**Background**

We build survey and patrol aircraft to order, each for a single customer who brings their own camera or sensor. Pipeline and forestry customers now ask for long patrols from clearings with no runway. They need an unmanned tandem-wing aircraft that takes off and lands vertically and cruises on its wings. We expect to build about 60 a year.

**Goals**

- Take-off mass 40 kg and empty mass 22 kg, which leaves 9 kg for payload and 9 kg for its energy in cruise.
- Cruise at 25 m/s for at least 8 hours.
- Hover for 3 minutes in all per flight, at full mass.
- Carry customers' payloads on our usual mount: four M4 screws on a 120 × 140 mm rectangle, with 20 W of power, control and video.
- Go together in the field with one hand tool.

**Constraints**

- Span no more than 4.2 m, to suit the clearings.
- Taken down for the van, no piece may be longer than 2.2 m.
- It stands and lands on rough ground without a cradle. Take 3 g as the limit for landings and for gusts in cruise.
- Splash-proof to IPX4, from -20 to 45 °C.
- A person beside the aircraft must be able to stop every propeller with one button, without reaching into a propeller's disc.
- Customers change payloads often, so the balance must be easy to reset without tools beyond a workshop bench.
- The maker is a small airframe workshop. It doesn't laminate composites, and a run of this size can't carry hardened moulds.

## Design

I start with power, because 8 hours decides most of the aircraft. At 40 kg the weight is 392 N. With a lift-to-drag ratio of 12, which I assume for now, the drag is 33 N. At 25 m/s that is 0.8 kW, or about 1.2 kW at the shaft behind a 70 % propeller. Eight hours of that is over 9 kWh, and at 200 Wh/kg the cells would weigh more than the whole aircraft. Petrol does it: at 0.6 kg/kWh the engine burns about 0.7 kg an hour. A 12 litre tank holds the 9 kg and should last about 12 hours.

Hover is short and needs far more power, so it gets its own electric drives. Four two-blade propellers of 28 inches sweep 1.59 m². The ideal hover power is 3.9 kW. With real blades and motors I expect about 7 kW from the battery, or 160 A at 44.4 V. Two 6-cell packs of 16 Ah in series give 6 minutes to empty. A 300 W generator on the engine recharges them at up to 6 A in cruise.

**Where the rotors hang**

The usual answer is a boom on each side that joins front and rear wing and carries two motors. The rotors stand 1508 mm apart fore and aft, so such a frame either travels as one wide piece or needs two more structural joints a side. I hang each motor in a pod under its own half wing instead, and every half wing comes off alone.

The wings pay for this with twist. A motor's peak torque is 6.5 N m, and hover takes about 3.4 N m at 98 N (1.75 kW a motor at 85 % and 4,200 rpm), so peak thrust is about 185 N. The rear motors sit 258 mm behind the joiner: 185 × 0.258 = 48 N m. Half of the joiner's plies therefore lie at 45 degrees. A pin 62 mm from the joiner takes the twist at the root, about 770 N.

**Wings without laminating**

The rear wing spans 3744 mm and the front one 2820 mm, about 1.37 m² together. At 25 m/s that asks for a lift coefficient of 0.75. The front wing sits at 3.5 degrees and the rear at 2, so that the front one stalls first.

Bought carbon tubes carry the bending. At 1 g a rear half wing lifts about 90 N, centred some 720 mm outside its root, so the joiner sees 65 N m. The 25/21 mm tube has a section modulus of 770 mm³: 84 MPa, or about 250 MPa at 3 g, on average; the lengthwise plies carry nearly twice that. That needs a load test. An 18/15 mm spar carries on outboard, and two aluminium ribs hand its moment to the joiner.

The skins are vacuum formed polycarbonate, 0.5 mm thick. Alone they would buckle. Doubling them adds about 1.2 kg; a channelled core of 32 kg/m³ foam, poured into the shut wing, adds under 0.4 kg. Polycarbonate grows much more than carbon, so the spar is bonded only in the two metal ribs and slides in the rest.

Elevators and ailerons are sintered nylon, 591 mm long, on a 3 mm carbon rod. I estimate that an aileron asks about 0.4 N m at 40 m/s. The servo gives 0.75 N m steadily and 1.5 N m at stall, through equal 20 mm arms.

**The hull and its balance**

The hull is two formed polycarbonate halves, 1.4 mm thick, that part on the centre plane. Back and belly fall away from the seam, so that each half leaves its tool. At 60 a year, formed shells, laser-cut birch frames and sintered nylon need no hardened moulds. Slots and tabs set most of the plywood without jigs. Nylon is used where shape is free: pods, fairings, tips and fins. Turned pieces are few and small.

The tank's middle lies at y 815 mm from the nose, close to the centre of mass, so burning fuel hardly moves the balance. Payloads hang at y 560 and pull it forward. Four steel weights of 0.35 kg stand on studs in the nose, and one comes out for each of the first four kilograms of payload. I estimate that the centre stays between 770 and 815, with the neutral point at 830. That is a thin margin at the aft end, and each aircraft must be balanced before flight. Balancing finds only the centre, so flight tests that begin well forward must find the neutral point too; the nose may need more weight.

With the centre at 770 the front rotors carry 55 % of the weight. Their motors then need 3.8 N m against a continuous rating of 3.6.

The engine is a 60 cc twin of 3.5 kW, which drives a 22 × 14 inch propeller behind the tail. It stands on four posts and rubber mounts on a 6 mm plywood firewall. Leads, hose and throttle rod pass that wall in grommets.

**Standing on rough ground**

A bent bow of 8 mm 7075 aluminium makes the two front feet, and the ventral fin is the third. A front foot takes about 125 N per g, but on rough ground one may take the load of both: 750 N at 3 g. On a lever of 254 mm to the start of the bend that is 190 N m. The 48 mm wide strip has a section modulus of 512 mm³ and sees about 370 MPa; the line of the screw holes sees 423 MPa, or 443 with the load on the foot's outer edge. The foot stands 83 mm ahead of the bow's middle, and the 62 N m of twist from that isn't in these sums yet. Such plate is sure to hold only about 460 MPa, and a strip of 6.35 mm would see about 590 MPa and bend. The bow's inside radius is 50 mm, or 6 times its thickness. Handbooks ask for 8 to 9 times in this hard plate, which cracks in a tighter bend, so the radius must grow to about 70 mm. The pusher's tips clear the floor by 86 mm.

**Leads, hoses and stopping**

The packs feed two copper bars, the positive one through a solid-state switch. From these, 6 mm² leads run through keyed plugs in the wing roots to a 120 A controller in each pod, against 105 A at peak. The leads to the rear wing and the tail pass beside the tank in grommets; fuel and vent hoses run over it.

The stop button sits on the starboard flank at y 850, about 550 mm from the nearest lift discs. When it is pressed, one contact opens the lift switch and blocks the starter, the other cuts the ignition, and neither depends on the autopilot.

**Assembly and service**

Frames, decks and sockets are bonded into the hull as it closes. Each wing is threaded on its tubes, skinned and filled, then gets its pod, flap and drive. A half wing slides home on joiner and pin, connects its own plug, and is locked by one M4 screw. That screw's shank crosses a groove in the pin, so it seats only when the wing is home. The tank lifts out through the hatch once the avionics shelf and its posts are out. Propellers go on last.

**Check against the brief**

- Empty mass 22 kg: missed. I estimate 23.7 kg without trim weights, and leads add about 1.6 kg. Formed sheet and nylon are heavier than laminated sandwich.
- 9 kg payload with 9 kg fuel at 40 kg take-off: missed. About 14.7 kg is left for both, so 5.7 kg of payload with a full tank. Nothing cheap saves 3.3 kg. Question to the buyer: is 5.7 kg enough, or may 9 kg fly with 5.7 kg of petrol, about 8 hours without reserve?
- 8 hours at 25 m/s: to be tested; estimate 12.
- 3 minutes of hover: warm packs last 6, but what they give at -20 °C isn't shown and must be taken from their maker's curves. The front motors run over their continuous rating at forward balance, so their heat over the 3 minutes must be worked out, and stronger motors fitted if it is too much. To be tested hot and cold.
- Payload mount: the fit is met, with four M4 on 120 × 140 mm; the plate that holds them is to be tested with 9 kg at 3 g. The socket's 2 A at 14.8 V gives 30 W, with control and video beside it.
- One hand tool: met as long as the propellers travel in place; a 3 mm key fits wing locks and hatch screw. The lift propellers' own screws take a 2.5 mm key.
- Span: met, 3.74 m against 4.2 m.
- Longest piece: met, the fuselage at 1.98 m to the spinner's tip, against 2.2 m.
- Landing at 3 g on rough ground: to be tested. It isn't shown that the bow stands it on one front foot: bending alone reaches 443 MPa against 460. That is a thin margin, and the bow is (8 / 6.35)³ = 2 times as stiff as one of 6.35 mm, so drops on one foot must show that it stays straight and the landing within 3 g. First the twist has to be added, and the strip widened if the sum then fails. The keels that hold it and the fin's foot still have to show what they stand.
- Gusts of 3 g: to be tested.
- IPX4: to be tested. The hatch has a lip seal, and the hull drains.
- -20 to 45 °C: to be tested. The generator's controller should reach about 75 °C on the hottest day.
- Stop button: met. One press cuts all five drives, and the way to it between the lift discs is 797 mm wide.
- Balance reset: met for the tools, by undoing two nuts with a 7 mm spanner and lifting weights off their studs. Whether four weights are enough hangs on the measured neutral point.

One weakness stays with the material. Petrol attacks polycarbonate, so the shells depend on their paint inside and out, and damaged paint near the fuel system must be mended before flight. A cracked hull could fall on someone, so its halves must be formed from a sheet that petrol doesn't attack; stiffness, toughness at -20 °C, bond and weight have to be tested.

**A hull still to change**

The model that follows still has the polycarbonate hull. Its change, the bow's wider bend and full sum, the measured neutral point and the tests still open above hold up release; the payload waits for the buyer.

design.py (build123d, millimetres) builds the pieces and their assembly, and ends with product, the parts list, where each made piece names the folder of its shop programs. Its other words: bodies: what moves as one, the first standing still; joins: how the copies of a body hold; joints: a tree, each at 0 in the pose drawn; loops: pins that close a linkage; cables: drawn only; order: each copy with the way it comes from, and how far; show: about six seconds of the product at work; yearly: how many are made in a year; spec: the ratings, loads, sizes and flows of such a product; drives: what moves each axis; tools: tool points with their payload; balances: it walks, flies, swims or balances. Part 1 of 5:

FILE: design.py
"""Tandem-wing VTOL drone of 40 kg: four electric lift rotors and a petrol pusher."""
import functools
import math
from bisect import bisect
from itertools import accumulate
from typing import NamedTuple

from build123d import *

# x runs along the port wing, y aft from the fuselage's nose, z up from the floor.

# ---------------------------------------------------------------- walls and fits
SHELL = 1.4  # fuselage and hatch
SKIN = 0.5  # wings, on a core of rigid foam
WALL, THIN_WALL = 1.5, 1.2  # sintered nylon
STRIP_WIDTH, TAPE_T, TAPE_REACH = 24, 0.25, 7  # strips and glass tape lap the shells' seams inside
PLY, THICK_PLY = 3, 6
PLATE = 3.04  # aluminium sheet
BOND = 0.1  # glue line on formed shells
FRAME_BOND, RIM = 0.16, 0.08  # the same round frames, and half of it at the rim of each half shell
PLAY = 0.2  # tabs, tubes and units in their holes
SEAM = 0.7  # round the hatch and the covers
CLEAR_M3, CLEAR_M4, CLEAR_M5, CLEAR_M6 = 3.4, 4.5, 5.5, 6.6
PILOT_SMALL, PILOT = 1.8, 2.3  # for tapping screws 2.2 and 2.9
INSERT_D, INSERT_L = 5, 6
HEAD_BORE = 8.5  # takes an M4 head
T_NUT_D, T_NUT_FLANGE = 5.5, (15, 1.2)
CAP_HEADS = {3: (5.5, 3, 2.5), 4: (7, 4, 3), 5: (8.5, 5, 4), 6: (10, 6, 5)}  # ISO 4762: across, high, key
BUTTON_HEADS = {4: (7.6, 2.2, 2.5), 5: (9.5, 2.75, 3)}  # ISO 7380: across, high, key
WASHER, SMALL_WASHER, LARGE_WASHER = (10, 5.3, 1), (9, 4.3, 0.8), (15, 5.3, 1.2)  # ISO 7089 M5 and M4, ISO 7093 M5
WAVE_WASHERS, WAVE_T = {5: (10, 5.3), 6: (12, 6.4)}, 0.5  # DIN 137
CLINCH_NUTS, CLINCH_SHANK = {5: (6.4, 8.7, 2), 6: (8.7, 11, 4)}, 0.9  # shank, body, height

# ---------------------------------------------------------------- fuselage
# y, half width, belly, chine, back, fullness above and below the chine, lean above and below it
HULL = [
    (0.4, 4, 327, 331, 335, 2, 2, 0, 0),
    (10, 21, 311, 331, 350, 2, 2, 0, 0),
    (40, 41, 290, 330, 374, 2, 2.1, 0, 0),
    (100, 66, 263, 329, 404, 2, 2.3, 0, 0),
    (200, 96, 232, 331, 449, 2, 2.6, 0, 0),
    (320, 120, 209, 342, 491, 2, 3, 0, 0),
    (470, 135, 195, 363, 517, 2.05, 3.5, 0, 0),
    (650, 142, 189, 387, 525, 2.15, 4, 0, 0.02),
    (850, 145, 192, 402, 514, 2.3, 4, 0.2, 0.14),
    (1050, 145, 206, 407, 498, 2.4, 3.7, 0.35, 0.23),
    (1230, 141, 227, 408, 483, 2.4, 3.4, 0.45, 0.3),
    (1400, 126, 241, 403, 468, 2.5, 3.2, 0.4, 0.3),
    (1560, 102, 249, 396, 452, 2.6, 3.2, 0.2, 0.18),
    (1760, 72, 261, 386, 429, 2.6, 3.2, 0.05, 0.08),
]
HULL_STATIONS = [0.4, 2, 5, 10, 17, 27, 40, 58, 80, 108, 142, 185, 235, 295, 365, *range(440, 1761, 88)]
HULL_DRAFT = 0.05  # back and belly fall away from the seam
# Edges as seen from the side: y, z
HATCH_SEAM = [(-20, 373), (20, 367), (60, 358), (140, 353), (250, 358), (370, 371), (490, 394), (610, 425), (710, 455), (785, 483), (828, 506), (858, 535)]
TAIL_COVER_SEAM = [(1310, 492), (1345, 451), (1672, 419), (1690, 441), (1900, 441), (1900, 720), (1310, 720)]
TAIL_EDGE = [(1698, 460), (1713, 432), (1724, 408), (1712, 394), (1680, 384), (1659, 363), (1676, 336), (1688, 300), (1686, 262), (1680, 230)]
BELLY_SEAM = [(420, 170), (446, 216), (674, 216), (700, 170)]  # payload bay
SEAM_CORNER = 10
LEAD_SLOT = (30, 16)  # to the wing roots

# Frames and decks
NOSE_FRAME_Y, BAY_FRAME_Y, TANK_FRAME_Y, MID_FRAME_Y, TAIL_FRAME_Y, FIREWALL_Y = 165, 395, 720, 993, 1300, 1637
NOSE_FRAME_TOP, BAY_FRAME_TOP, TANK_FRAME_TOP = 345, 362, 447
KEEL_X = 50
FRONT_KEEL_TABS, REAR_KEEL_TABS, KEEL_TAB = (282,), (312, 380), 20
TRAY_Z, TRAY_REAR, TRAY_TABS = 298, (166, 46), (250, 372)
STRAPS_Y, STRAP, STRAP_SLOT = (190, 315), (20, 1), 5
NOSE_DECK_FRONT, NOSE_DECK_TAB = 60, 40
SHELF_WIDTH, SHELF_REAR, SHELF_POST, SHELF_POSTS = 192, 637, (7, 90), ((62, 409), (62, 608))  # the posts' flats and length; x and y
RISER_X = 104  # leads pass down beside the shelf
PAYLOAD_Z, PAYLOAD_WIDTH, PAYLOAD_TAB, PAYLOAD_Y, PAYLOAD_BOLTS, PAYLOAD_HOLE = 240, 170, 50, 560, (120, 140), 110
PAYLOAD_SOCKET, PAYLOAD_SOCKET_Y = (12, 18, 16, 8), 487  # its barrel and its head, across and long
NOSE_STRIP, BELLY_STRIP, HATCH_TAPE = (100, 428), (697, 1280), (66, 808)  # y of their ends
FLOOR_Z, FLOOR_TABS = 285, (1350, 1580)
DECK_Z, DECK_FRONT, DECK_TABS = 410, 1470, (1495, 1605)
DECK_TAB, DECK_WINDOW = 24, 60
CHANNEL_X, CHANNEL_Z, CHANNEL = 118, 385, (18, 52, 8)  # leads beside the tank
ENGINE_LEADS_Z, ENGINE_LEADS, GROMMET = 304, (48, 22, 10), (1, 1.5)  # the grommet's wall and lip
ENGINE_WAYS = {"port plug": (15, 305), "starboard plug": (-15, 305), "Hall sensor": (5, 302), "generator": (-5, 305)}  # x and z in that grommet
ROUND_WAYS, ROUND_WAY, ROD_WAY_AT, ROD_WAY = {"starter": (12, 394), "fuel": (-21, 358)}, 8, (-11.5, 392.5), (17, 10, 4)
ARCH_WIDTH, CHINE_RELIEF, LIMBER_HOLE = 14, 1, 12
RAIL_X, RAIL_DEPTH, RAIL_TAB = 76, 26, 12  # under the payload plate
SILL_WIDTH, FRONT_SILL, REAR_SILL = 16, (BAY_FRAME_Y, 359, TANK_FRAME_Y, 444), (TANK_FRAME_Y, 441, MID_FRAME_Y, 441)  # y and z of their ends
NOSE_SILL = (NOSE_FRAME_Y, 343, *FRONT_SILL[:2])  # it ends in line with the front sill
SEAL_T, SEAL_FOOT, SEAL_LIP, SEAL_PRESS, SEAL_FRONT, SEAL_GAP = 1.5, 6, 8, 0.4, 66, 13  # the hatch's lip seal

# Back: a strip under the seam carries the hatch latch and the antennas
SPINE_SLOPE = 4.7
SPINE = Location((0, 850, 514), (-SPINE_SLOPE, 0, 0))
SPINE_SIZE = (32, 470, 7)
LATCH_Y, WHIP_Y, DISC_Y, PUCK_Y = 26, 121, 200, 349  # along the spine
SPINE_BOSS, SPINE_HOLE, SPINE_PROUD = 12, 14, 1
SPINE_POCKETS = ((52, 108), (148, 187), (213, 336), (362, 436))
LATCH_Z, LATCH_PIN, LATCH_TRAVEL, LUG_FACE = -12, 5, 8, -16
WHIP_LENGTH, DISC, PUCK, ANTENNA_STUD = 200, (56, 14), (45, 18), 17  # 6 of each stud is left for its SMA plug
NOSE_SCREW, NOSE_PLATE_Z = (0, 47, 366), 360
COVER_FRONT_SCREW, COVER_LUG_Z = (0, 1336, 467), 461
COVER_REAR_SCREWS = [(side * 24, 1612, 430) for side in (1, -1)]
PITOT_Y, PITOT_Z, PITOT_D, PITOT_SENSOR = 24, 274, 4, (14, 26)
# The stop button is on the starboard flank, midway between the rotors' discs
STOP_AT, STOP_PAD, STOP_WALL, STOP_WINDOW = (-141, 850, 325), 44, 3, 26
STOP_BODY, STOP_COLLAR, STOP_RING, STOP_HEAD, STOP_TRAVEL = (16, 24), (21, 4), (21, 4), (29, 9), 3

# Landing gear
GEAR_T, GEAR_SLOPE, GEAR_TOP = 8, 45, 202  # one front foot can take the load of both
GEAR_R = 50  # the hard plate cracks in a tighter bend
GEAR_Y, GEAR_WIDTH, GEAR_FLAT = 330, 48, 95
FOOT_Y, FOOT_WIDTH, FOOT_LENGTH, FOOT_CORNER = 247, 30, 30, 10
GEAR_PAD, GEAR_BOLTS, GEAR_SPACER, GEAR_PLATE_LENGTH, GEAR_TAB = (100, 64), (60, 44), (10, 5.3, 30), 80, 70
GEAR_PLATE_Z, GEAR_PLATE_T, SADDLE_WIDTH = GEAR_TOP + GEAR_SPACER[2], 6.35, 120

# Fins: z, leading edge, trailing edge, thickness
DORSAL = [(425, 1290, 1712, 30), (470, 1340, 1702, 27), (495, 1408, 1701, 23), (540, 1490, 1707, 18), (590, 1568, 1730, 13), (640, 1654, 1772, 9.5), (670, 1712, 1808, 7), (688, 1775, 1838, 5), (696, 1846, 1858, 3)]
DORSAL_BLEND = 9  # radius at its root
DORSAL_WEBS = [(1430, 447), (1545, 436)]  # y and lower edge
VENTRAL = [(0, 1636), (40, 1585), (80, 1533), (130, 1448), (170, 1360), (205, 1258), (240, 1185), (275, 1170)]  # z, leading edge
VENTRAL_T, FOOT_BLOCK = 16, 24
RUDDER_FOOT, RUDDER_RAKE, RUDDER_SPAN, RUDDER_CHORD, RUDDER_HORN = (1690, 58), 16, 176, 51, 150
RUDDER_ROD = (3, 242)
POST_Y, POST_FOOT, POST, POST_BORE = 1500, 135, 12, 9
FIN_WALL, FIN_WEBS, FIN_DRAIN = 2, [(1350, 300), (1425, 300), (1560, 300), (1625, 140)], 4  # the webs' y and top
FIN_LEAD_Y, FIN_LEAD_HOLE = 1586, 8

# ---------------------------------------------------------------- wings
CAMBER = 0.16  # of the thickness
EDGE = 0.9  # half the trailing edge
FOIL = [1 - math.cos(math.pi * k / 32) for k in range(16)] + [1]  # shares of the chord
JOINER, SOCKET, SPAR = (25, 21), (29, 25.1), (18, 15)  # carbon tubes
SPAR_Z, HINGE_Z = 3, 3
SPAR_AHEAD, WEB_AHEAD, LIP = 74, 11.5, 3  # ahead of the hinge
WEB_T, WEB_PROUD, WEB_HOLE = 1, 6, 6  # the web ends this far past the last rib; the foam passes its holes
TUBE_PROUD, JOINER_GAP, LEAD_IN = 4, 1, 0.8  # tubes end this far past their last rib, and short of the middle
CARBON_DENSITY, GLASS_DENSITY, FOAM_DENSITY = 1.55, 1.6, 0.032
RIB_LETTERS = "ABCDEFGHJK"
HINGE_ROD, HINGE_HOLE, ROD_IN_TIP, BUSH, HINGE_LUG = 3, 3.1, 12, (4.5, 7.5, 0.75), 9
ROD_PROUD, ROD_ROOM = 5, 3  # the rod ends past the first hinge rib, and slides there as the skins grow and shrink
END_GAP, LOCATING_GAP, NOSE_GAP = 3, 0.3, 0.7  # a flap is located at its second hinge, and grows freely at the others
PIN_D, PIN_NOSE, PIN_GROOVE, LOCK_AT = 25.4 * 5 / 16, 22, (4.8, 4.4), 13  # bright bar of 5/16 inch
LOCK_ASIDE, LOCK_SEAT, LOCK_LENGTH = 4.5, 11, 16  # the lock screw's axis and its head, from the pin's axis
PLUG, PLUG_NOSE, PLUG_SOCKET, BOOT = (40, 13, 10), (35, 9, 7), (45, 17, 16), (1.5, 10)
LEAD_WAY, LANE, SERVO_WAY = (28, 14, 6), 6.5, 6  # through ribs and foam
RIB_RIM = 3.5  # round the ribs' windows
CORE_COVER, CORE_WALL, CORE_PITCH = 4.5, 4, 42  # foam under the skins and between the core's channels
TIP_SPIGOT, TIP_WALL, TIP_SCREW_AHEAD, FAIRING_WALL, FAIRING_FACE = 15, 1.7, 45, 1.4, 3
ROUTED_CORNER = 2
# Raked tips: share of their span; leading and trailing edge, as shares of the chord; share of the thickness; rise
TIP = [(0, 0, 1, 1, 0), (0.3, 0.02, 1, 0.97, 0), (0.55, 0.07, 1.005, 0.88, 0.5), (0.72, 0.18, 1.015, 0.72, 1.5), (0.86, 0.42, 1.045, 0.5, 3.5), (0.95, 0.76, 1.1, 0.28, 6), (1, 1.09, 1.18, 0.12, 8)]

# Pods and lift rotors
POD_X, CANT = 640, 3
POD_RIBS, POD_SCREWS, POD_SEAT = (590, 690), 28, 3
ANCHOR_WEB, ANCHOR_FLANGE, ANCHOR_END = 3, (16, 2), (5, 34)
MOTOR_D, MOTOR_H, MOTOR_BASE, MOTOR_CIRCLE, ACCESS_HOLE = 88, 44, (48, 6), 35, 11
WELL_D, MOTOR_DECK, POD_WEB_X = 93, 3, 24
MOTOR_PLATE_D, MOTOR_PLATE_CIRCLE, MOTOR_PLATE_HOLE = 76, 64, 14
PROP_HUB, PROP_PILOT, PROP_CIRCLE, PROP_PLATE = (36, 12), 10, 23, (34, 1.9)
ESC, ESC_EARS, ESC_EAR_T, ESC_LEADS_Z = (32, 66, 17), 48, 2, 5
LIFT_PITCH, PUSHER_PITCH = 234, 356  # 9.2 and 14 inch: the pusher's pitch speed is 41 m/s at 7000 rpm
# Blades: radius, leading edge, trailing edge, thickness
LIFT_BLADE = [(12, 11, -11, 8), (30, 13, -15, 7), (55, 19, -30, 6), (88, 24, -52, 5), (140, 24, -47, 4.5), (210, 21, -36, 3.5), (280, 16, -24, 2.6), (335, 11, -16, 2), (355, 5, -12, 1.4)]
PUSHER_BLADE = [(18, 13, -13, 17), (45, 13, -14, 14), (85, 17, -19, 10), (135, 19, -22, 8), (190, 17, -19, 6), (240, 11, -14, 4), (268, 7, -9, 3), (279, 2, -6, 2)]
BLADE_ANGLES = [-80, -7, -64, 8]


class Wing(NamedTuple):
    """A half wing in its own frame: x along the span, y aft from the joiner, z up from the chord plane."""
    name: str
    surface: str
    joiner_y: float
    chord_z: float
    incidence: float  # the front wing's is the greater, so that it trims and stalls first
    root: tuple  # x, leading edge, chord, thickness
    tip: tuple
    end: float
    fairing: tuple  # x, then what it adds to the wing's section: nose, tail, thickness, rise, droop
    motor: tuple  # y and z of the motor's base
    pod: tuple  # y from the motor, half width, bottom, chine, top
    esc: tuple  # y from the motor, z, tilt
    ribs: tuple
    hinge_ribs: tuple
    spar_ribs: tuple
    joiner_rib: float
    joiner_z: float
    hinge_y: float
    servo_x: float
    plug_y: float
    way_y: float  # of the leads along the span
    pin_y: float
    lead_window: tuple  # in the lower skin, over the pod: y, width, length
    anchor_y: float  # of the pod's two screws
    lip_y: float  # the pod ends here with a step on the wing instead of a feather edge

    def at(self, x):
        """Leading edge, chord and thickness at x."""
        t = (x - self.root[0]) / (self.tip[0] - self.root[0])
        return tuple(a + (b - a) * t for a, b in zip(self.root[1:], self.tip[1:]))

    def height(self, x, y, side):
        """z of the upper (1) or lower (-1) surface, or of the camber line (0)."""
        lead, chord, thick = self.at(x)
        return foil_z((y - lead) / chord, thick, side)

    @property
    def metal_ribs(self):
        """The two that hand the spar's moment to the joiner."""
        return self.spar_ribs[0], self.joiner_rib

    @property
    def web_y(self):
        return self.hinge_y - WEB_AHEAD

    @property
    def spar_y(self):
        return self.hinge_y - SPAR_AHEAD

    @property
    def way(self):
        """y and z of the leads along the span."""
        return self.way_y, round(self.height(POD_X, self.way_y, 0), 1)

    @property
    def place(self):
        return Location((0, self.joiner_y, self.chord_z), (-self.incidence, 0, 0))


FRONT = Wing(
    "Front", "Elevator", joiner_y=290, chord_z=268, incidence=3.5, root=(230, -104, 254, 38), tip=(1330, 6, 128, 19), end=1410,
    fairing=((230, 0, 0, 0, 0, 0), (205, 0, 26, 2, 0, 1), (180, 1, 85, 8, 2, 6), (155, 3, 175, 20, 6, 16), (130, 6, 265, 38, 11, 29), (105, 12, 300, 58, 16, 36), (60, 24, 296, 72, 20, 40)),
    motor=(95, 230),
    pod=((-101, 2, 217, 218, 219), (-97, 11, 213, 218, 224), (-85, 24, 210, 220, 232), (-55, 41, 208, 226, 244), (0, 54, 210, 237, 258), (60, 58, 221, 250, 272), (130, 59, 240, 264, 285), (175, 54, 249, 267, 284), (215, 38, 256, 267, 277), (240, 8, 264, 267, 270)),
    esc=(88, 237, 15), ribs=(233, 310, 490, 590, 690, 890, 1090, 1290), hinge_ribs=(690, 890, 1090, 1290), spar_ribs=(310, 1090), joiner_rib=590,
    joiner_z=5, hinge_y=98, servo_x=800, plug_y=-43, way_y=-36, pin_y=80, lead_window=(-38, 36, 34), anchor_y=-3, lip_y=10)
REAR = Wing(
    "Rear", "Aileron", joiner_y=1345, chord_z=405, incidence=2, root=(170, -105, 295, 40), tip=(1810, 23, 133, 19), end=1872,
    fairing=((170, 0, 0, 0, 0, 0), (150, 1, 6, 2, 0, 1), (130, 5, 26, 7, 0, 3), (110, 12, 62, 13, 0, 7), (85, 16, 100, 16, 0, 11), (60, 16, 110, 16, 0, 12)),
    motor=(1603, 364),
    pod=((-280, 8, 404, 407, 410), (-245, 32, 386, 404, 413), (-180, 53, 365, 400, 419), (-100, 59, 361, 393, 422), (0, 56, 355, 381, 412), (80, 44, 349, 368, 393), (150, 27, 345, 355, 369), (200, 11, 343, 347, 353), (221, 2, 343, 344, 345)),
    esc=(-90, 370, 0), ribs=(173, 250, 420, 590, 690, 896, 1096, 1296, 1496, 1696), hinge_ribs=(1096, 1296, 1496, 1696), spar_ribs=(420, 1496), joiner_rib=690,
    joiner_z=4.2, hinge_y=118, servo_x=1205, plug_y=84, way_y=85, pin_y=-62, lead_window=(86, 40, 38), anchor_y=24, lip_y=100)
WINGS = (FRONT, REAR)

# ---------------------------------------------------------------- servos and links
# A servo's frame: X along its output, which begins at X = 0; the arm points to -Z.
SERVO, SERVO_ROOM = (34, 30, 12), 7
ARM, ARM_FACE, ARM_EYE, PUSHROD, LINK_SHOULDER = 20, 5.1, 9, 40, (4, 5)
SERVO_SCREWS, SERVO_LUG, SERVO_LEAD_Y = [(x, y) for x in (-6, -28) for y in (18, -18)], (6, 1.5), 9
SERVO_COVER, SERVO_COVER_X, SERVO_COVER_T, SERVO_FLANGE = (52, 44), -14, 1, (60, 52, 1.5)
BRACKET_SCREWS, BRACKET_BRIDGE = 78, (12, 88, 3)  # the throttle servo hangs in the tail deck's window
HORN_BASE = (3, 17)
SURFACE_WALL, SURFACE_BLOCK, POWDER_HOLE = 1, 6, 4.5
SURFACE_TRAVEL, THROTTLE_TRAVEL = 25, 37.5
RUDDER_COVER = (96, 64)

# ---------------------------------------------------------------- engine, fuel and electrics
ENGINE = Location((0, 1715, 365))  # the middle of its back plate
ENGINE_BOLTS, ENGINE_LENGTH, CYLINDER_Y, CYLINDER_STAGGER = 72, 185, 50, 7
ENGINE_POST_D, MOUNT, MOUNT_STUD = 12, (20, 15), 8
POST_THREAD, POST_HOLE = 14, 3
THROTTLE_Y, THROTTLE_Z, THROTTLE_SERVO_X, THROTTLE_SERVO_Y = -40, 20, 19, 1560
CARBURETTOR, CARBURETTOR_NECK, AIR_FILTER = (36, 30), (24, 5), (30, 13)
CASE_D, BACK_PLATE, CYLINDER_FIN, CYLINDER_REACH, PLUG_CAP_X, PLUG_CAP_ELBOW = 62, (88, 6), 62, 114, 144, 22
SILENCER_X, SILENCER_Z, SILENCER, SILENCER_STUB = 68, -40, (44, 97), (14, 43)
STARTER_Y, STARTER_Z, STARTER, STARTER_CAP = 74, 49, (34, 54), 24
FUEL_BARB, STUD_LENGTH = (-21, -47, -7), 52
PUSHER_HUB, PUSHER_CIRCLE, PUSHER_PLATE_D, PUSHER_ANGLE = (50, 22), 29, 48, 35
SPINNER, SPINNER_NOSE, SPINNER_BORE, SPINNER_THREAD = (48, 59), 5, (41, 7), (10, 22)
SPINNER_LOCK_Z, SPINNER_LOCK = 16, (4, 16)
TANK, TANK_Y, TANK_Z, TANK_R, TANK_WALL = (196, 344, 200), 815, 358, 42, 2.5  # 12 litres, at the centre of mass
TANK_BOSS, TANK_NECK, TANK_NECK_Y, TANK_MOUTH = (100, 100, 26, 16), (48, 16), 770, 25
STOPPER_BARB, STOPPER_BARBS, STOPPER_CAP, LEVEL_PROBE = (22, 9), (-7, 0, 7), (26, 16), (6, 205)  # feed, filler and vent
TANK_GAP, TANK_CUSHION, CRADLE_TOP, TANK_STRAP_Y, TANK_BUMPER = 4.5, (6, 4), 425, 698, 100  # the cushions' wall and lip
TANK_WINDOW = (TANK_BOSS[0] + 2 * TANK_GAP, TANK_BOSS[1] + 2 * TANK_GAP, TANK_BOSS[2] + TANK_GAP)
TANK_CRADLE = (TANK[0] + 2 * TANK_GAP, 2 * TANK[2] + 2 * TANK_GAP, TANK_R + TANK_GAP)  # about the tank's top, so that it is open there
DRAIN_Y, DRAIN_HOLE, FILLER_Y, FILLER_BOSS, FILLER_THREAD = 740, 6.5, 1050, (16, 5, 4), (10, 15)  # the boss: across, under the belly, over it
VENT_Y, VENT_PIPE, VENT_BARB = 1110, (6, 25), (4.5, 2.5, 14)
BATTERY, BATTERY_Y, PACK_CORNER = (66, 193, 77), 247, 5  # the packs stand on edge
TRIM, TRIM_COUNT, TRIM_Y, TRIM_STUDS, TRIM_STUD = (76, 38, 15.88), 4, 86, 48, 80  # steel weights
BARS_Y, BAR, BAR_SEAT, BAR_SCREWS = (428, 456), (122, 16), 10, 56  # minus and plus
TERMINALS_X, TERMINALS = (43, 23, 0, -23, -43), (5, 5, 6, 5, 5)  # M6 for the battery, M5 for each speed controller
LUGS = {5: (11, 1.5, 7.5, 10, 13), 6: (15, 2.5, 12.5, 13.5, 20)}  # for 6 and 25 mm2: the tongue's width and thickness; the barrel across, from the screw, and high
BOARD, BOARD_CORNER, BOARD_Y, BOARD_HOLES, BOARD_HOLE, BOARD_T = (130, 80), 3, 518, (121, 71), 3.2, 1.6
BOARD_REST = 3
BOARD_PLUGS = {
    "battery": (-58, 0), "generator": (-46, -35), "lift switch": (-31, -35), "stop": (-16, -35), "payload": (10, -35), "front starboard": (28, -35), "front port": (46, -35),
    "rear starboard": (-46, 35), "throttle": (-29, 35), "signals": (0, 33), "rudder": (29, 35), "rear port": (46, 35), "autopilot": (56, 17), "radio": (56, -1), "ignition": (56, -17)}
AUTOPILOT, CARRIER_H, AUTOPILOT_Y, DAMPER, DAMPERS_AT = (95, 45, 31), 12, 597, (14, 10), (84, 54)
RADIO, RADIO_AT = (22, 80, 36), (83, 545)
SYSTEM_BATTERY, SYSTEM_BATTERY_Y = (35, 105, 42), 126  # across the nose
LIFT_SWITCH, LIFT_SWITCH_AT = (70, 34, 36), (44, 372)
CHARGE_FUSE, CHARGE_FUSE_AT = (14, 44, 16), (-82, 428)
REGULATOR, REGULATOR_AT, IGNITION, IGNITION_Y = (80, 30, 60), (-41, 377), (45, 66, 26), 1350
REGULATOR_SLOT, REGULATOR_PITCH, REGULATOR_SLOTS = (10, 2), 3, 19  # between its fins: depth and width
FAN, FAN_BORE, FAN_HUB, FAN_BLADES, FAN_BLADE = (60, 10), 57, 25, 7, (12, 1, 35)  # a blade's width, thickness and angle
BATTERY_LEAD, POWER_LEAD, STARTER_LEAD, ENGINE_LEAD, HARNESS, SMALL_LEAD, HOSE = 10.5, 5.5, 5.8, 4.8, 4, 3, 6  # diameters; the first two are 25 and 6 mm2 in silicone


# ================================================================ outer shapes
def between(rows, at):
    """The row at a station, on curves that pass through the given rows and never overshoot them."""
    steps = [b[0] - a[0] for a, b in zip(rows, rows[1:])]
    rates = [[(v - u) / h for u, v in zip(a, b)] for a, b, h in zip(rows, rows[1:], steps)]
    slopes = [rates[0], *([2 * p * q / (p + q) if p * q > 0 else 0 for p, q in zip(a, b)] for a, b in zip(rates, rates[1:])), rates[-1]]
    k = min(max(bisect([r[0] for r in rows], at) - 1, 0), len(steps) - 1)
    t, h = (at - rows[k][0]) / steps[k], steps[k]
    return [(1 + 2 * t) * (1 - t) ** 2 * a + t * (1 - t) ** 2 * h * p + t * t * (3 - 2 * t) * b + t * t * (t - 1) * h * q
            for a, b, p, q in zip(rows[k], rows[k + 1], slopes[k], slopes[k + 1])]


def curve(points, ends=None):
    """A spline with one step of its parameter from point to point."""
    points = [Vector(p) for p in points]
    ways = ends and [Vector(e).normalized() * (b - a).length for e, (a, b) in zip(ends, (points[:2], points[-2:]))]
    return Edge.make_spline(points, ways, parameters=list(range(len(points))), scale=False)


def quarter(half, high, full, lean, draft, wall, count=8):
    """Evenly spaced points (across, up) from a section's widest place to its crown, at an even wall from the section outside it."""
    fine, points = [], [(half, 0)]
    for k in range(201):
        rise, out = math.sin(k * math.pi / 400) ** (2 / full), math.sin((200 - k) * math.pi / 400) ** (2 / full)
        across = (half + wall - lean * (high + wall) * rise) * out
        fine.append(Vector(across, (high + wall - draft * across) * rise))
    run = [0, *accumulate((b - a).length for a, b in zip(fine, fine[1:]))]
    for s in (run[-1] * k / count for k in range(1, count)):
        i = bisect(run, s) - 1
        along = (fine[i + 1] - fine[i]).normalized()
        points.append(tuple(fine[i] + along * (s - run[i]) + Vector(-along.Y, along.X) * wall)[:2])
    return [*points, (0, high)]


def arches(y, half, low, chine, top, full_up, full_down, lean_up=0, lean_down=0, draft=0, wall=0):
    """A section across y: one arch above the chine and one below it."""
    edges, half = [], half - wall * (math.hypot(1, lean_up) - 1)
    for high, full, lean in ((top - chine, full_up, lean_up), (low - chine, full_down, lean_down)):
        side, way = quarter(half, abs(high), full, lean, draft, wall), math.copysign(1, high)
        points = [(x, y, chine + way * z) for x, z in side] + [(-x, y, chine + way * z) for x, z in side[-2::-1]]
        edges.append(curve(points, [(-lean, 0, way), (-lean, 0, -way)]))
    return Wire(edges)


def inside(row_at, y, wall):
    """The row (y, half width, bottom, chine, top, ...) of the room inside a wall; a negative wall lies outside."""
    here, on = row_at(y)[1:], row_at(y + 0.01)[1:]
    slopes = [(b - a) / 0.01 for a, b in zip(here, on)]
    shift = wall * math.sin(math.atan(slopes[0]))
    for k, way in ((0, -1), (1, 1), (3, -1)):
        here[k] += slopes[k] * shift + way * wall * math.hypot(1, slopes[k])
    return y + shift, *here


def hull_row(y):
    return between([(math.sqrt(r[0]), *r[1:]) for r in HULL], math.sqrt(y))


@functools.cache
def hull(wall=0.0):
    """The fuselage as one solid, or the room inside that wall."""
    stations = HULL_STATIONS[:-1] + [HULL_STATIONS[-1] + 2 * wall]
    return Solid.make_loft([arches(*inside(hull_row, y, wall), HULL_DRAFT, wall) for y in stations])


def hull_cut(plane):
    """What a plane has of the room one glue line inside the shell, as a face in the plane's own axes."""
    return plane.to_local_coords(hull(SHELL + FRAME_BOND).intersect(Face.make_rect(4000, 4000, plane)).faces()[0])


def hull_section(y):
    """The outline of a frame at y, with the frame's x and z."""
    return hull_cut(Plane.XZ.offset(-y))


def pod_body(w, wall=0.0):
    """A pod at its place on the port wing, or the room inside it."""
    first, last = w.pod[0][0] + 12 * bool(wall), w.pod[-1][0] - 25 * bool(wall)
    stations = [first + (last - first) * (1 - math.cos(math.pi * k / 22)) / 2 for k in range(23)]
    rows = [inside(lambda at: between(w.pod, at), y, wall) for y in stations]
    return Solid.make_loft([Pos(POD_X, w.motor[0], 0) * arches(*row, 2.6, 2.1) for row in rows])


def foil_z(t, thick, side):
    """Height of the upper (1) or lower (-1) surface at the share t of the chord: a NACA four-digit section."""
    half = 5 * thick * (0.2969 * math.sqrt(t) - 0.126 * t - 0.3516 * t ** 2 + 0.2843 * t ** 3 - 0.1036 * t ** 4)
    return CAMBER * thick * 4 * t * (1 - t) + side * (half + EDGE * t)


def foil_side(x, lead, chord, thick, side, wall=0.0, last=1.0, rise=0.0, droop=0.0):
    """Points from the nose aft on one surface, or on a wall's inside."""
    points = [Vector(x, lead + wall, rise)]
    for t in (share * last for share in FOIL[1:]):
        slope = (foil_z(t + 1e-5, thick, side) - foil_z(t, thick, side)) / (1e-5 * chord)
        outward = Vector(0, -slope, 1).normalized() * side
        points.append(Vector(x, lead + t * chord, rise - droop * t ** 2 + foil_z(t, thick, side)) - outward * wall)
    return points


def thins_to(thick, half):
    """The share of the chord, aft of the thickest place, at which half the section is that thin."""
    return next((k / 500 for k in range(175, 500) if foil_z(k / 500, thick, 1) - foil_z(k / 500, thick, 0) < half), 1)


def foil(x, lead, chord, thick, rise=0.0, droop=0.0, wall=0.0):
    """An aerofoil across x, or its outline inside a thin wall; the trailing edge hangs by droop."""
    last = thins_to(thick, wall + 1.5) if wall > 0 else 1 - wall / chord
    upper, lower = (foil_side(x, lead, chord, thick, side, wall, last, rise, droop) for side in (1, -1))
    return Wire([curve(upper[::-1] + lower[1:]), Edge.make_line(lower[-1], upper[-1])])


def hollow(x, lead, chord, thick, rise=0.0, droop=0.0, wall=WALL, camber=1):
    """The room inside a sintered aerofoil: cut off ahead and aft."""
    half = lambda t: foil_z(t, thick, 1) - foil_z(t, thick, 0)
    first = next(k / 500 for k in range(1, 200) if half(k / 500) > wall + 1 and k / 500 * chord > 2 * wall)
    last = thins_to(thick, wall + 0.7)
    shares = [first + (last - first) * (0.2 * s + 0.8 * s * s) for s in (k / 14 for k in range(15))]
    upper, lower = ([(x, lead + t * chord, rise - droop * t ** 2 + camber * foil_z(t, thick, 0) + side * (half(t) - wall)) for t in shares] for side in (1, -1))
    return Wire([curve(upper), Edge.make_line(upper[-1], lower[-1]), curve(lower[::-1]), Edge.make_line(lower[0], upper[0])])


def wing_body(w, x0, x1, wall=0.0):
    return Solid.make_loft([foil(x, *w.at(x), wall=wall) for x in (x0, x1)], ruled=True)


def dorsal_fin(wall=0.0):
    """The shark fin, or the room inside it."""
    low, high = DORSAL[0][0] - wall, DORSAL[-1][0] if not wall else DORSAL[-4][0]
    upright = Plane((0, 0, 0), x_dir=(0, 0, 1), z_dir=(-1, 0, 0))
    sections = []
    for k in range(17):
        z, lead, trail, thick = between(DORSAL, low + (high - low) * (k / 16 if wall else math.sin(math.pi * k / 32)))
        if wall:
            sections.append(upright * hollow(z, lead + 4, trail - lead - 6, thick, wall=wall, camber=0))
        else:
            side = [(foil_z(t, thick, 1) - foil_z(t, thick, 0), lead + t * (trail - lead), z) for t in FOIL]
            other = [(-x, y, z) for x, y, z in side]
            sections.append(Wire([curve(side[::-1] + other[1:]), Edge.make_line(other[-1], side[-1])]))
    return Solid.make_loft(sections)


def dorsal_blend():
    """The fillet between the shark fin and the back, from sections across y; it is sunk into both."""
    def fin_half(y, z):
        _, lead, trail, thick = between(DORSAL, z)
        t = min(max((y - lead) / (trail - lead), 0), 1)
        return foil_z(t, thick, 1) - foil_z(t, thick, 0)
    sections, first, last = [], DORSAL[1][1] + 14, TAIL_COVER_SEAM[2][0]
    for k in range(13):
        y, r = first + (last - first) * k / 12, DORSAL_BLEND * min(1, 0.3 + k / 2.5, 0.3 + (12 - k) / 2.5)
        _, half, _, chine, top, full, _, lean, _ = hull_row(y)
        upper = (fin_half(y, top + r) - 0.3, top + r)
        out = fin_half(y, top) + r
        lower = (out, chine + (top - chine - HULL_DRAFT * out) * (1 - (out / half / (1 - lean * (top - chine) / half)) ** full) ** (1 / full) - 0.4)
        middle = (upper[0] + 0.3 * (lower[0] - upper[0]), lower[1] + 0.3 * (upper[1] - lower[1]))
        port, starboard = ([(side * x, y, z) for x, z in (upper, middle, lower)] for side in (1, -1))
        under = Wire.make_polygon([port[2], (out, y, lower[1] - 4), (-out, y, lower[1] - 4), starboard[2]], close=False)
        sections.append(Wire([Edge.make_three_point_arc(*port), *under.edges(), Edge.make_three_point_arc(*starboard[::-1]), Edge.make_line(starboard[0], port[0])]))
    return Solid.make_loft(sections)


def rudder_hinge_y(z):
    return RUDDER_FOOT[0] - (z - RUDDER_FOOT[1]) * math.tan(math.radians(RUDDER_RAKE))


def ventral_fin(wall=0.0):
    """The flat-sided ventral fin, or the room inside it, which ends ahead of the rudder."""
    low, high, half = FOOT_BLOCK * bool(wall), VENTRAL[-1][0] + wall, VENTRAL_T / 2 - wall
    sections = []
    for k in range(13):
        z, lead = between(VENTRAL, low + (high - low) * k / 12)
        lead, shoulder = lead + 6 * wall, rudder_hinge_y(z) - 12 * bool(wall)
        nose = 0.35 * (shoulder - lead)
        arc = [(half * math.cos(a * math.pi / 8), lead + nose * (1 - math.sin(a * math.pi / 8)), z) for a in range(9)]
        tail = [] if wall else [(side * EDGE, shoulder + RUDDER_CHORD / math.cos(math.radians(RUDDER_RAKE)), z) for side in (-1, 1)]
        rest = Wire.make_polygon([arc[-1], (-half, shoulder, z), *tail, (half, shoulder, z), arc[0]], close=False)
        sections.append(Wire([curve(arc, [(0, -1, 0), (0, 1, 0)]), *rest.edges()]))
    return Solid.make_loft(sections)


def blade(rows, pitch, hand):
    """One blade along +X. It lifts toward +Z, turning anticlockwise (hand 1) or clockwise (-1) as seen from there."""
    sections = []
    for k in range(2 * len(rows) - 1):
        _, r, lead, trail, thick = between([(n, *row) for n, row in enumerate(rows)], k / 2)
        angle = math.atan(pitch / (2 * math.pi * r)) * min(1, (r / rows[3][0]) ** 1.6)
        along, up = Vector(0, hand * math.cos(angle), math.sin(angle)), Vector(0, -hand * math.sin(angle), math.cos(angle))
        sides = [[Vector(r, 0, 0) + along * (lead + (trail - lead) * t) + up * side * (0.3 + thick * 1.2 * math.sqrt(t) * (1 - t)) for t in (0, 0.08, 0.25, 0.48, 0.74, 1)] for side in (1, -1)]
        sections.append(Wire([curve(sides[0]), Edge.make_line(sides[0][-1], sides[1][-1]), curve(sides[1][::-1]), Edge.make_line(sides[1][0], sides[0][0])]))
    return Solid.make_loft(sections)


# ---------------------------------------------------------------- openings in the fuselage, as seen from the side
def hatch_outline():
    with BuildSketch() as outline:
        with BuildLine():
            Spline(*HATCH_SEAM)
            Polyline(HATCH_SEAM[-1], (HATCH_SEAM[-1][0], 600), (HATCH_SEAM[0][0], 600), HATCH_SEAM[0])
        make_face()
    return outline.sketch


def tail_outline():
    with BuildSketch() as outline:
        with BuildLine():
            Spline(*TAIL_EDGE)
            Polyline(TAIL_EDGE[-1], (1800, TAIL_EDGE[-1][1]), (1800, TAIL_EDGE[0][1]), TAIL_EDGE[0])
        make_face()
    return outline.sketch


def cover_outline(seam):
    with BuildSketch() as outline:
        Polygon(*seam, align=None)
        fillet([v for v in outline.vertices() if (round(v.X), round(v.Y)) in seam[1:3]], SEAM_CORNER)
    return outline.sketch


def on_wing(w, y, z):
    """y and z in the aircraft of a point in a wing's section."""
    return tuple((w.place * Pos(0, y, z)).position)[1:]


def plug_z(w):
    return round(w.height(w.root[0], w.plug_y, 0), 1)


def pin_z(w):
    return round(w.height(w.root[0], w.pin_y, 0), 1)


def root_holes():
    """The ways for the joiner sockets and the wings' leads."""
    with BuildSketch() as holes:
        for w in WINGS:
            with Locations(on_wing(w, 0, w.joiner_z)):
                Circle(SOCKET[0] / 2 + BOND)
            with Locations(on_wing(w, w.plug_y, plug_z(w))):
                SlotOverall(*LEAD_SLOT)
    return holes.sketch


def stop_window():
    with BuildSketch() as window:
        with Locations(STOP_AT[1:]):
            Circle(STOP_WINDOW / 2)
    return window.sketch


def right_through(outline, up=0.0):
    """An outline in y and z as a body across the whole fuselage."""
    return Compound([Solid.extrude(Plane.YZ.offset(-200) * Pos(0, up) * face, (400, 0, 0)) for face in outline.faces()])


# ================================================================ places that pieces share
PORT, STARBOARD, UP, DOWN, FROM_AFT, FROM_AHEAD = (1, 0, 0), (-1, 0, 0), (0, 0, 1), (0, 0, -1), (0, 1, 0), (0, -1, 0)
BOTTOM, TOP = (Align.CENTER, Align.CENTER, Align.MIN), (Align.CENTER, Align.CENTER, Align.MAX)


def frame_at(origin, x_dir, z_dir):
    return Location(Plane(origin, x_dir=x_dir, z_dir=z_dir))


def grid(size):
    return [(i * size[0] / 2, j * size[1] / 2) for i in (1, -1) for j in (-1, 1)]


def ring(circle, start=45):
    return [(circle / 2 * math.cos(a), circle / 2 * math.sin(a)) for a in (math.radians(start + 90 * k) for k in range(4))]


def motor_place(w):
    return Location((POD_X, *w.motor), (0, CANT, 0))


def esc_place(w):
    """The middle of a speed controller; its +Y end takes the power leads."""
    y, z, tilt = w.esc
    return Location((POD_X, w.motor[0] + y, z), (tilt, 0, 0 if y > 0 else 180))


def pod_screws(w):
    """Where a pod's screws meet the lower skin's outside, in the wing's frame."""
    return [(x, w.anchor_y, w.height(x, w.anchor_y, -1)) for x in (POD_X - POD_SCREWS / 2, POD_X + POD_SCREWS / 2)]


def tip_screw(w):
    """Where a tip's screw meets the lower skin's outside, in the wing's frame; Z is the way out."""
    x, y = w.tip[0] - TIP_SPIGOT / 2, w.hinge_y - TIP_SCREW_AHEAD
    return frame_at((x, y, w.height(x, y, -1)), PORT, (0, w.height(x, y + 0.5, -1) - w.height(x, y - 0.5, -1), -1))


def sill_place(sill):
    """A sill's upper face, from the frame ahead: Y runs aft along it."""
    y0, z0, y1, z1 = sill
    return Location((0, y0 + PLY / 2, z0), (math.degrees(math.atan2(z1 - z0, y1 - y0)), 0, 0))


def wing_servo(w):
    """A wing servo in the wing's frame: it lies on the lower skin, one pushrod ahead of the hinge."""
    x, y = w.servo_x + SERVO_COVER_X, w.hinge_y - PUSHROD
    ahead, middle, aft = (w.height(x, y + k * SERVO_FLANGE[1] / 2, -1) for k in (-1, 0, 1))
    z = max(middle, (ahead + aft) / 2) + SKIN + BOND + SERVO[2] / 2
    return Location((w.servo_x, w.hinge_y - math.sqrt(PUSHROD ** 2 - (HINGE_Z - z) ** 2), z), (math.degrees(math.atan2(aft - ahead, SERVO_FLANGE[1])), 0, 0))


def wing_horn(w):
    return Location((w.servo_x, w.hinge_y, HINGE_Z), wing_servo(w).orientation)


RUDDER = frame_at((0, *RUDDER_FOOT), (0, -math.sin(math.radians(RUDDER_RAKE)), math.cos(math.radians(RUDDER_RAKE))), (-1, 0, 0))  # X up the hinge, Y aft
RUDDER_SERVO_OUT = (VENTRAL_T - SERVO[2]) / 2
RUDDER_SERVO = RUDDER * Location((RUDDER_HORN, -math.sqrt(PUSHROD ** 2 - RUDDER_SERVO_OUT ** 2), -RUDDER_SERVO_OUT), (0, 0, 180))
THROTTLE = ENGINE * frame_at((0, THROTTLE_Y, THROTTLE_Z), (0, 0, 1), (1, 0, 0))
THROTTLE_SERVO = frame_at((THROTTLE_SERVO_X, THROTTLE_SERVO_Y, THROTTLE.position.Z), (0, 0, 1), (1, 0, 0))
THROTTLE_ROD = (THROTTLE.position - THROTTLE_SERVO.position).length
ENGINE_POST_Y = FIREWALL_Y + THICK_PLY / 2 + LARGE_WASHER[2]
ENGINE_POST_L = ENGINE.position.Y - MOUNT[1] - ENGINE_POST_Y
GEAR_SPOTS = [(x, GEAR_Y + y) for x, y in grid(GEAR_BOLTS)]
PAYLOAD_SPOTS = [(x, PAYLOAD_Y + y) for x, y in grid(PAYLOAD_BOLTS)]
SHELF_SPOTS = [(side * x, y) for x, y in SHELF_POSTS for side in (1, -1)]
TRIM_SPOTS = [(side * TRIM_STUDS / 2, TRIM_Y) for side in (1, -1)]
BRACKET_SPOTS = [(THROTTLE_SERVO_X + SERVO[2] / 2, THROTTLE_SERVO_Y + side * BRACKET_SCREWS / 2) for side in (1, -1)]
TRAY_TOP, SHELF_Z, DECK_TOP = TRAY_Z + PLY, PAYLOAD_Z + THICK_PLY + SHELF_POST[1], DECK_Z + THICK_PLY
STOP = frame_at(STOP_AT, (0, 1, 0), STARBOARD)
ENGINE_SPOTS = [(x, ENGINE.position.Z + z) for x, z in grid((ENGINE_BOLTS, ENGINE_BOLTS))]


def belly_z(y):
    return round(hull_row(y)[2], 1)


def seam_holes():
    """Holes on the seam of the fuselage's halves: a point outside, the way in, diameter, depth."""
    down = Plane(SPINE).z_dir * -1
    holes = [((SPINE * Pos(0, y, 3)).position, down, SPINE_HOLE, 12) for y in (LATCH_Y, WHIP_Y, DISC_Y, PUCK_Y)]
    in_belly = (DRAIN_Y, DRAIN_HOLE), (FILLER_Y, FILLER_BOSS[0] + 1), (VENT_Y, VENT_PIPE[0] + 1), (POST_Y, POST + 0.5), (FIN_LEAD_Y, FIN_LEAD_HOLE)
    holes += [(Vector(0, y, belly_z(y) - 3), Vector(0, 0, 1), d, 12) for y, d in in_belly]
    return holes + [(Vector(0, PITOT_Y + 35, PITOT_Z), Vector(0, 1, 0), PITOT_D + 0.5, 36)]


def gear_holes(side):
    return [(Vector(x, y, GEAR_TOP + 2), Vector(0, 0, 1), GEAR_SPACER[0] + 1, 22) for x, y in GEAR_SPOTS if x * side > 0]


def hatch_holes():
    return [(Vector(NOSE_SCREW) + Vector(0, 0, 15), Vector(0, 0, -1), HEAD_BORE, 18)]


def drilled(holes):
    return [Solid.make_cylinder(d / 2, depth, Plane(at, z_dir=way)) for at, way, d, depth in holes]


# ================================================================ fuselage
@functools.cache
def half_shell():
    """The port half as it is formed: fuselage and hatch are both cut from it."""
    with BuildPart() as shell:
        add(hull())
        add(hull(SHELL), mode=Mode.SUBTRACT)
        split(bisect_by=Plane.YZ.offset(RIM))
    return shell.part


def other_hand(part):
    with BuildPart() as other:
        add(part)
        mirror(about=Plane.YZ, mode=Mode.REPLACE)
    return other.part


@functools.cache
def make_fuselage_half():
    with BuildPart() as half:
        add(half_shell())
        for outline in (hatch_outline(), tail_outline(), cover_outline(TAIL_COVER_SEAM), cover_outline(BELLY_SEAM), root_holes()):
            add(right_through(outline), mode=Mode.SUBTRACT)
        add(drilled(seam_holes() + gear_holes(1)), mode=Mode.SUBTRACT)
    return half.part


def make_starboard_half():
    with BuildPart() as half:
        add(other_hand(make_fuselage_half()))
        add(right_through(stop_window()), mode=Mode.SUBTRACT)
    return half.part


def make_stop_pad():
    """A flat seat for the stop button, bonded over its window."""
    with BuildPart() as pad:
        with BuildSketch(Plane(STOP)):
            Circle(STOP_PAD / 2)
        extrude(amount=-20)
        fillet(pad.edges().sort_by(Axis.X)[0], 2)
        add(hull(-BOND), mode=Mode.SUBTRACT)
        with Locations(STOP):
            Cylinder((STOP_BODY[0] + 2 * PLAY) / 2, 40, mode=Mode.SUBTRACT)
            with Locations((0, 0, -STOP_WALL)):
                Cylinder(STOP_WINDOW / 2, 20, align=TOP, mode=Mode.SUBTRACT)
    return pad.part


def seam_strip(ends, thick, way):
    """Lies inside both half shells, over their seam in the back (1) or the belly (-1)."""
    with BuildPart() as strip:
        with Locations((0, sum(ends) / 2, HULL[0][3])):
            Box(STRIP_WIDTH, ends[1] - ends[0], 300, align=BOTTOM if way > 0 else TOP)
        add(hull(SHELL + BOND), mode=Mode.INTERSECT)
        add(Pos(0, 0, -way * thick) * hull(SHELL + BOND), mode=Mode.SUBTRACT)
    return strip.part


def make_nose_strip():
    """Both halves close on it, and lap it by 12."""
    return seam_strip(NOSE_STRIP, THIN_WALL, -1)


def make_belly_strip():
    """The same under the tank. It has the bay's drain, the seat of the filling coupling, and the vent's pipe, which ends clear of the shell."""
    (boss, under, above), (pipe, reach), (barb, bore, high) = FILLER_BOSS, VENT_PIPE, VENT_BARB
    with BuildPart() as strip:
        add(seam_strip(BELLY_STRIP, THIN_WALL, -1))
        with Locations((0, DRAIN_Y, belly_z(DRAIN_Y))):
            Cylinder(DRAIN_HOLE / 2, 20, mode=Mode.SUBTRACT)
        with Locations((0, FILLER_Y, belly_z(FILLER_Y) - under)):
            Cylinder(boss / 2, under + above, align=BOTTOM)
            Cylinder(FILLER_THREAD[0] / 2 + PLAY, 40, mode=Mode.SUBTRACT)
        with Locations((0, VENT_Y, belly_z(VENT_Y) - reach)):
            Cylinder(pipe / 2, reach + above, align=BOTTOM)
            Cylinder(barb / 2, reach + high, align=BOTTOM)
            Cylinder(bore / 2, reach + high, align=BOTTOM, mode=Mode.SUBTRACT)
    return strip.part


@functools.cache
def make_hatch_half():
    with BuildPart() as half:
        add(half_shell())
        add(right_through(hatch_outline(), SEAM), mode=Mode.INTERSECT)
        add(drilled(hatch_holes()), mode=Mode.SUBTRACT)
    return half.part

def make_hatch_arch(y, foot):
    """Stiffens the hatch; its legs pass the seal and stand on a frame."""
    outline = hull_section(y - PLY / 2 if y < HULL[7][0] else y + PLY / 2)
    _, half, low, chine, top, *_ = hull_row(y)
    lip = between(HATCH_SEAM, y + PLY)[1] + SEAL_LIP
    width = outline.intersect(Pos(0, lip + 101) * Face.make_rect(400, 200)).faces()[0].bounding_box().size.X - 2 * SEAL_T - 2
    with BuildPart() as arch:
        with BuildSketch():
            add(outline)
            with Locations((0, foot)):
                Rectangle(width, 300, align=(Align.CENTER, Align.MIN), mode=Mode.INTERSECT)
                Ellipse(width / 2 - ARCH_WIDTH - 4, top - foot - ARCH_WIDTH - SHELL, mode=Mode.SUBTRACT)
            with Locations((0, top - SHELL - 2.5)):  # passes the tape
                Rectangle(STRIP_WIDTH + 1, 10, align=(Align.CENTER, Align.MIN), mode=Mode.SUBTRACT)
        extrude(amount=PLY / 2, both=True)
    return arch.part


def make_hatch_nose_block():
    """Takes the hatch's screw."""
    with BuildPart() as block:
        with Locations((*NOSE_SCREW[:2], NOSE_PLATE_Z)):
            with Locations((0, 4)):
                Box(20, 24, 40, align=BOTTOM)
        add(hull(SHELL + BOND), mode=Mode.INTERSECT)
        with Locations(NOSE_SCREW):
            Cylinder(HEAD_BORE / 2, 30, align=BOTTOM, mode=Mode.SUBTRACT)
            Cylinder(CLEAR_M4 / 2, 30, mode=Mode.SUBTRACT)
    return block.part


def make_hatch_lug():
    """The latch's pin enters it; in the spine's frame."""
    with BuildPart() as lug:
        with Locations((0, LUG_FACE, LATCH_Z - 7)):
            Box(22, 22, 30, align=(Align.CENTER, Align.MAX, Align.MIN))
        add(SPINE.inverse() * hull(SHELL + BOND), mode=Mode.INTERSECT)
        with Locations(Plane((0, LUG_FACE, LATCH_Z), z_dir=(0, 1, 0))):
            CounterSinkHole((LATCH_PIN + 0.4) / 2, LATCH_PIN / 2 + 1, 22, 90)
    return lug.part


def make_nose_plate():
    """Bonded into the nose, with the insert for the hatch's screw."""
    with BuildPart() as plate:
        with Locations((0, 0, NOSE_PLATE_Z)):
            Box(120, 2 * (NOSE_SCREW[1] + 16), 10, align=TOP)
        add(hull(SHELL + BOND), mode=Mode.INTERSECT)
        with Locations((*NOSE_SCREW[:2], NOSE_PLATE_Z)):
            Hole(INSERT_D / 2)
    return plate.part


def make_spine():
    """Joins the halves along the back and seats latch and antennas; in its own frame."""
    width, length, depth = SPINE_SIZE
    lug = SPINE.inverse() * Pos(*COVER_FRONT_SCREW[:2], COVER_LUG_Z)
    with BuildPart() as spine:
        with Locations((0, length / 2, -depth)):
            Box(width, length, 20, align=BOTTOM)
        add(SPINE.inverse() * hull(SHELL + FRAME_BOND), mode=Mode.INTERSECT)
        for y0, y1 in SPINE_POCKETS:
            pocket = Solid.make_box(width - 4, y1 - y0, 20, Plane((2 - width / 2, y0, -depth - 5)))
            add(pocket.intersect(Pos(0, 0, -WALL) * SPINE.inverse() * hull(SHELL + FRAME_BOND)).solids(), mode=Mode.SUBTRACT)
        with Locations(*[(0, y, -depth) for y in (WHIP_Y, DISC_Y, PUCK_Y)]):
            Cylinder(SPINE_BOSS / 2, depth + SPINE_PROUD, align=BOTTOM)
            Cylinder(CLEAR_M6 / 2, 40, mode=Mode.SUBTRACT)
        with BuildSketch(Plane((0, LATCH_Y, 0))):
            SlotOverall(LATCH_TRAVEL + 6, 6, rotation=90)
        extrude(amount=20, both=True, mode=Mode.SUBTRACT)
        with Locations(lug):  # for the tail cover's front screw
            with Locations((0, -11, 0)):
                Box(16, 38, 10, align=TOP)
            with Locations((0, -24, 0)):
                Box(16, 12, 10, align=BOTTOM)
            Cylinder(INSERT_D / 2, 10, align=TOP, mode=Mode.SUBTRACT)
    return spine.part


def make_tail_cover():
    """The cover over the rear wing's box, with the dorsal fin on it; two webs tie the fin's root."""
    webs = [Solid.make_box(240, WALL, 300, Plane((-120, y, z))) for y, z in DORSAL_WEBS]
    with BuildPart() as cover:
        add(hull())
        add(dorsal_fin())
        add(dorsal_blend())
        add(right_through(cover_outline(TAIL_COVER_SEAM), SEAM), mode=Mode.INTERSECT)
        add(hull(SHELL), mode=Mode.SUBTRACT)
        add(dorsal_fin(THIN_WALL).cut(*webs).solids(), mode=Mode.SUBTRACT)
        add([solid for web in webs for solid in web.intersect(hull(SHELL / 2)).solids()])
        for (x, y, _), foot in zip([COVER_FRONT_SCREW, *COVER_REAR_SCREWS], (COVER_LUG_Z, DECK_TOP, DECK_TOP)):
            add(Solid.make_cylinder(HEAD_BORE / 2 + 1.75, 60, Plane((x, y, foot))).intersect(hull(SHELL / 2)).solids())
        with Locations(COVER_FRONT_SCREW, *COVER_REAR_SCREWS):
            Cylinder(HEAD_BORE / 2, 25, align=BOTTOM, mode=Mode.SUBTRACT)
            Cylinder(CLEAR_M4 / 2, 30, align=TOP, mode=Mode.SUBTRACT)
    return cover.part


def make_payload_cover():
    """Shuts the belly while no payload is fitted."""
    with BuildPart() as cover:
        add(hull())
        add(right_through(cover_outline(BELLY_SEAM), -SEAM), mode=Mode.INTERSECT)
        add(hull(SHELL), mode=Mode.SUBTRACT)
        for x, y in PAYLOAD_SPOTS:
            add(Solid.make_cylinder(HEAD_BORE / 2 + 1.75, 70, Plane((x, y, PAYLOAD_Z), z_dir=(0, 0, -1))).intersect(hull(SHELL / 2)).solids())
        with Locations(*[(x, y, PAYLOAD_Z - 8) for x, y in PAYLOAD_SPOTS]):
            Cylinder(HEAD_BORE / 2, 60, align=TOP, mode=Mode.SUBTRACT)
            Cylinder(CLEAR_M4 / 2, 10, align=BOTTOM, mode=Mode.SUBTRACT)
    return cover.part


# ---------------------------------------------------------------- plywood frames and decks
def make_frame(y, thick, top, slots, windows, holes=(), spine=False, strip=False, limber=True, bevel=False):
    """A frame across the fuselage. slots: (x, z, width, height); windows: the same with a corner radius; holes: (x, z, d); bevel: its edge follows the shell's taper."""
    outline = hull_section(y - thick / 2 if y < HULL[7][0] else y + thick / 2)
    with BuildPart() as frame:
        with BuildSketch():
            with Locations((0, top)):
                Rectangle(2 * (hull_row(y)[1] - SHELL - CHINE_RELIEF), top, align=(Align.CENTER, Align.MAX))
            if not bevel:
                add(outline, mode=Mode.INTERSECT)
            if spine:
                under = Plane(SPINE * Pos(0, 0, -SPINE_SIZE[2]))
                with Locations((0, under.origin.Z + (y + thick / 2 - under.origin.Y) * under.y_dir.Z / under.y_dir.Y)):
                    Rectangle(SPINE_SIZE[0] + PLAY, 40, align=(Align.CENTER, Align.MIN), mode=Mode.SUBTRACT)
            if strip:
                add((Pos(0, belly_z(y)) * Face.make_rect(STRIP_WIDTH + 2 * PLAY, 20)).cut(Pos(0, THIN_WALL) * outline).faces(), mode=Mode.SUBTRACT)
            for x, z, width, height in slots:
                with Locations(*{(x, z), (-x, z)}):
                    Rectangle(width + PLAY, height + PLAY, mode=Mode.SUBTRACT)
            for x, z, width, height, corner in windows:
                with Locations(*{(x, z), (-x, z)}):
                    RectangleRounded(width, height, corner, mode=Mode.SUBTRACT)
            for x, z, d in [*holes, *[(0, belly_z(y) + SHELL, LIMBER_HOLE)] * limber]:  # water runs along the keel to the drain or the payload cover's seam
                with Locations((x, z)):
                    Circle(d / 2, mode=Mode.SUBTRACT)
        extrude(amount=thick / 2, both=True)
        if bevel:
            add(Plane.XZ.offset(-y).to_local_coords(hull(SHELL + FRAME_BOND)), mode=Mode.INTERSECT)
    return frame.part


def keel_slots(heights):
    return [(KEEL_X, z, THICK_PLY, KEEL_TAB) for z in heights]


BAY_SLOTS = [(0, PAYLOAD_Z + THICK_PLY / 2, PAYLOAD_TAB, THICK_PLY), (RAIL_X, PAYLOAD_Z - RAIL_TAB / 2, THICK_PLY, RAIL_TAB)]
CHANNELS = (CHANNEL_X, CHANNEL_Z, *CHANNEL)


def make_nose_frame():
    """Open at the top for the lift batteries."""
    slots = [*keel_slots(FRONT_KEEL_TABS), (0, TRAY_TOP, NOSE_DECK_TAB, 2 * THICK_PLY)]
    return make_frame(NOSE_FRAME_Y, PLY, NOSE_FRAME_TOP, slots, [(0, TRAY_TOP + 50, 2 * BATTERY[0] + 4, 100, 1)], [(0, PITOT_Z, PITOT_D + PLAY)], strip=True, bevel=True)


def make_bay_frame():
    windows = [(0, 290, 72, 64, 12), (83, 290, 44, 64, 12), (0, BAY_FRAME_TOP + 4, 180, 40, 12)]
    return make_frame(BAY_FRAME_Y, PLY, BAY_FRAME_TOP, keel_slots(FRONT_KEEL_TABS) + BAY_SLOTS, windows, strip=True)


def make_tank_frame():
    """The tank's cradle, open at the top. It has no limber hole, so that a leak runs to the drain and not under the electrics."""
    return make_frame(TANK_FRAME_Y, PLY, TANK_FRAME_TOP, BAY_SLOTS, [(0, TANK_Z + TANK[2] / 2, *TANK_CRADLE), CHANNELS], strip=True, limber=False)


def make_mid_frame():
    windows = [(0, TANK_Z, *TANK_WINDOW), CHANNELS, (0, 457, 120, 46, 20), (0, 254, 140, 62, 28), (84, 370, 26, 100, 12)]
    return make_frame(MID_FRAME_Y, PLY, 600, [], windows, spine=True, strip=True)


def make_tail_frame():
    return make_frame(TAIL_FRAME_Y, PLY, 600, keel_slots(REAR_KEEL_TABS), [(0, 356, 72, 196, 16), (85, 368, 42, 76, 14)], spine=True)


def make_firewall():
    """Shuts the engine off from the hull: leads, hose and rod pass it in grommets."""
    holes = [*((x, z, CLEAR_M5) for x, z in ENGINE_SPOTS), *((x, z, ROUND_WAY) for x, z in ROUND_WAYS.values())]
    with BuildPart() as firewall:
        add(make_frame(FIREWALL_Y, THICK_PLY, 600, keel_slots(REAR_KEEL_TABS), [(0, ENGINE_LEADS_Z, *ENGINE_LEADS)], holes, limber=False))
        with BuildSketch():
            with Locations(ROD_WAY_AT):
                RectangleRounded(*ROD_WAY)
        extrude(amount=THICK_PLY, both=True, mode=Mode.SUBTRACT)
    return firewall.part
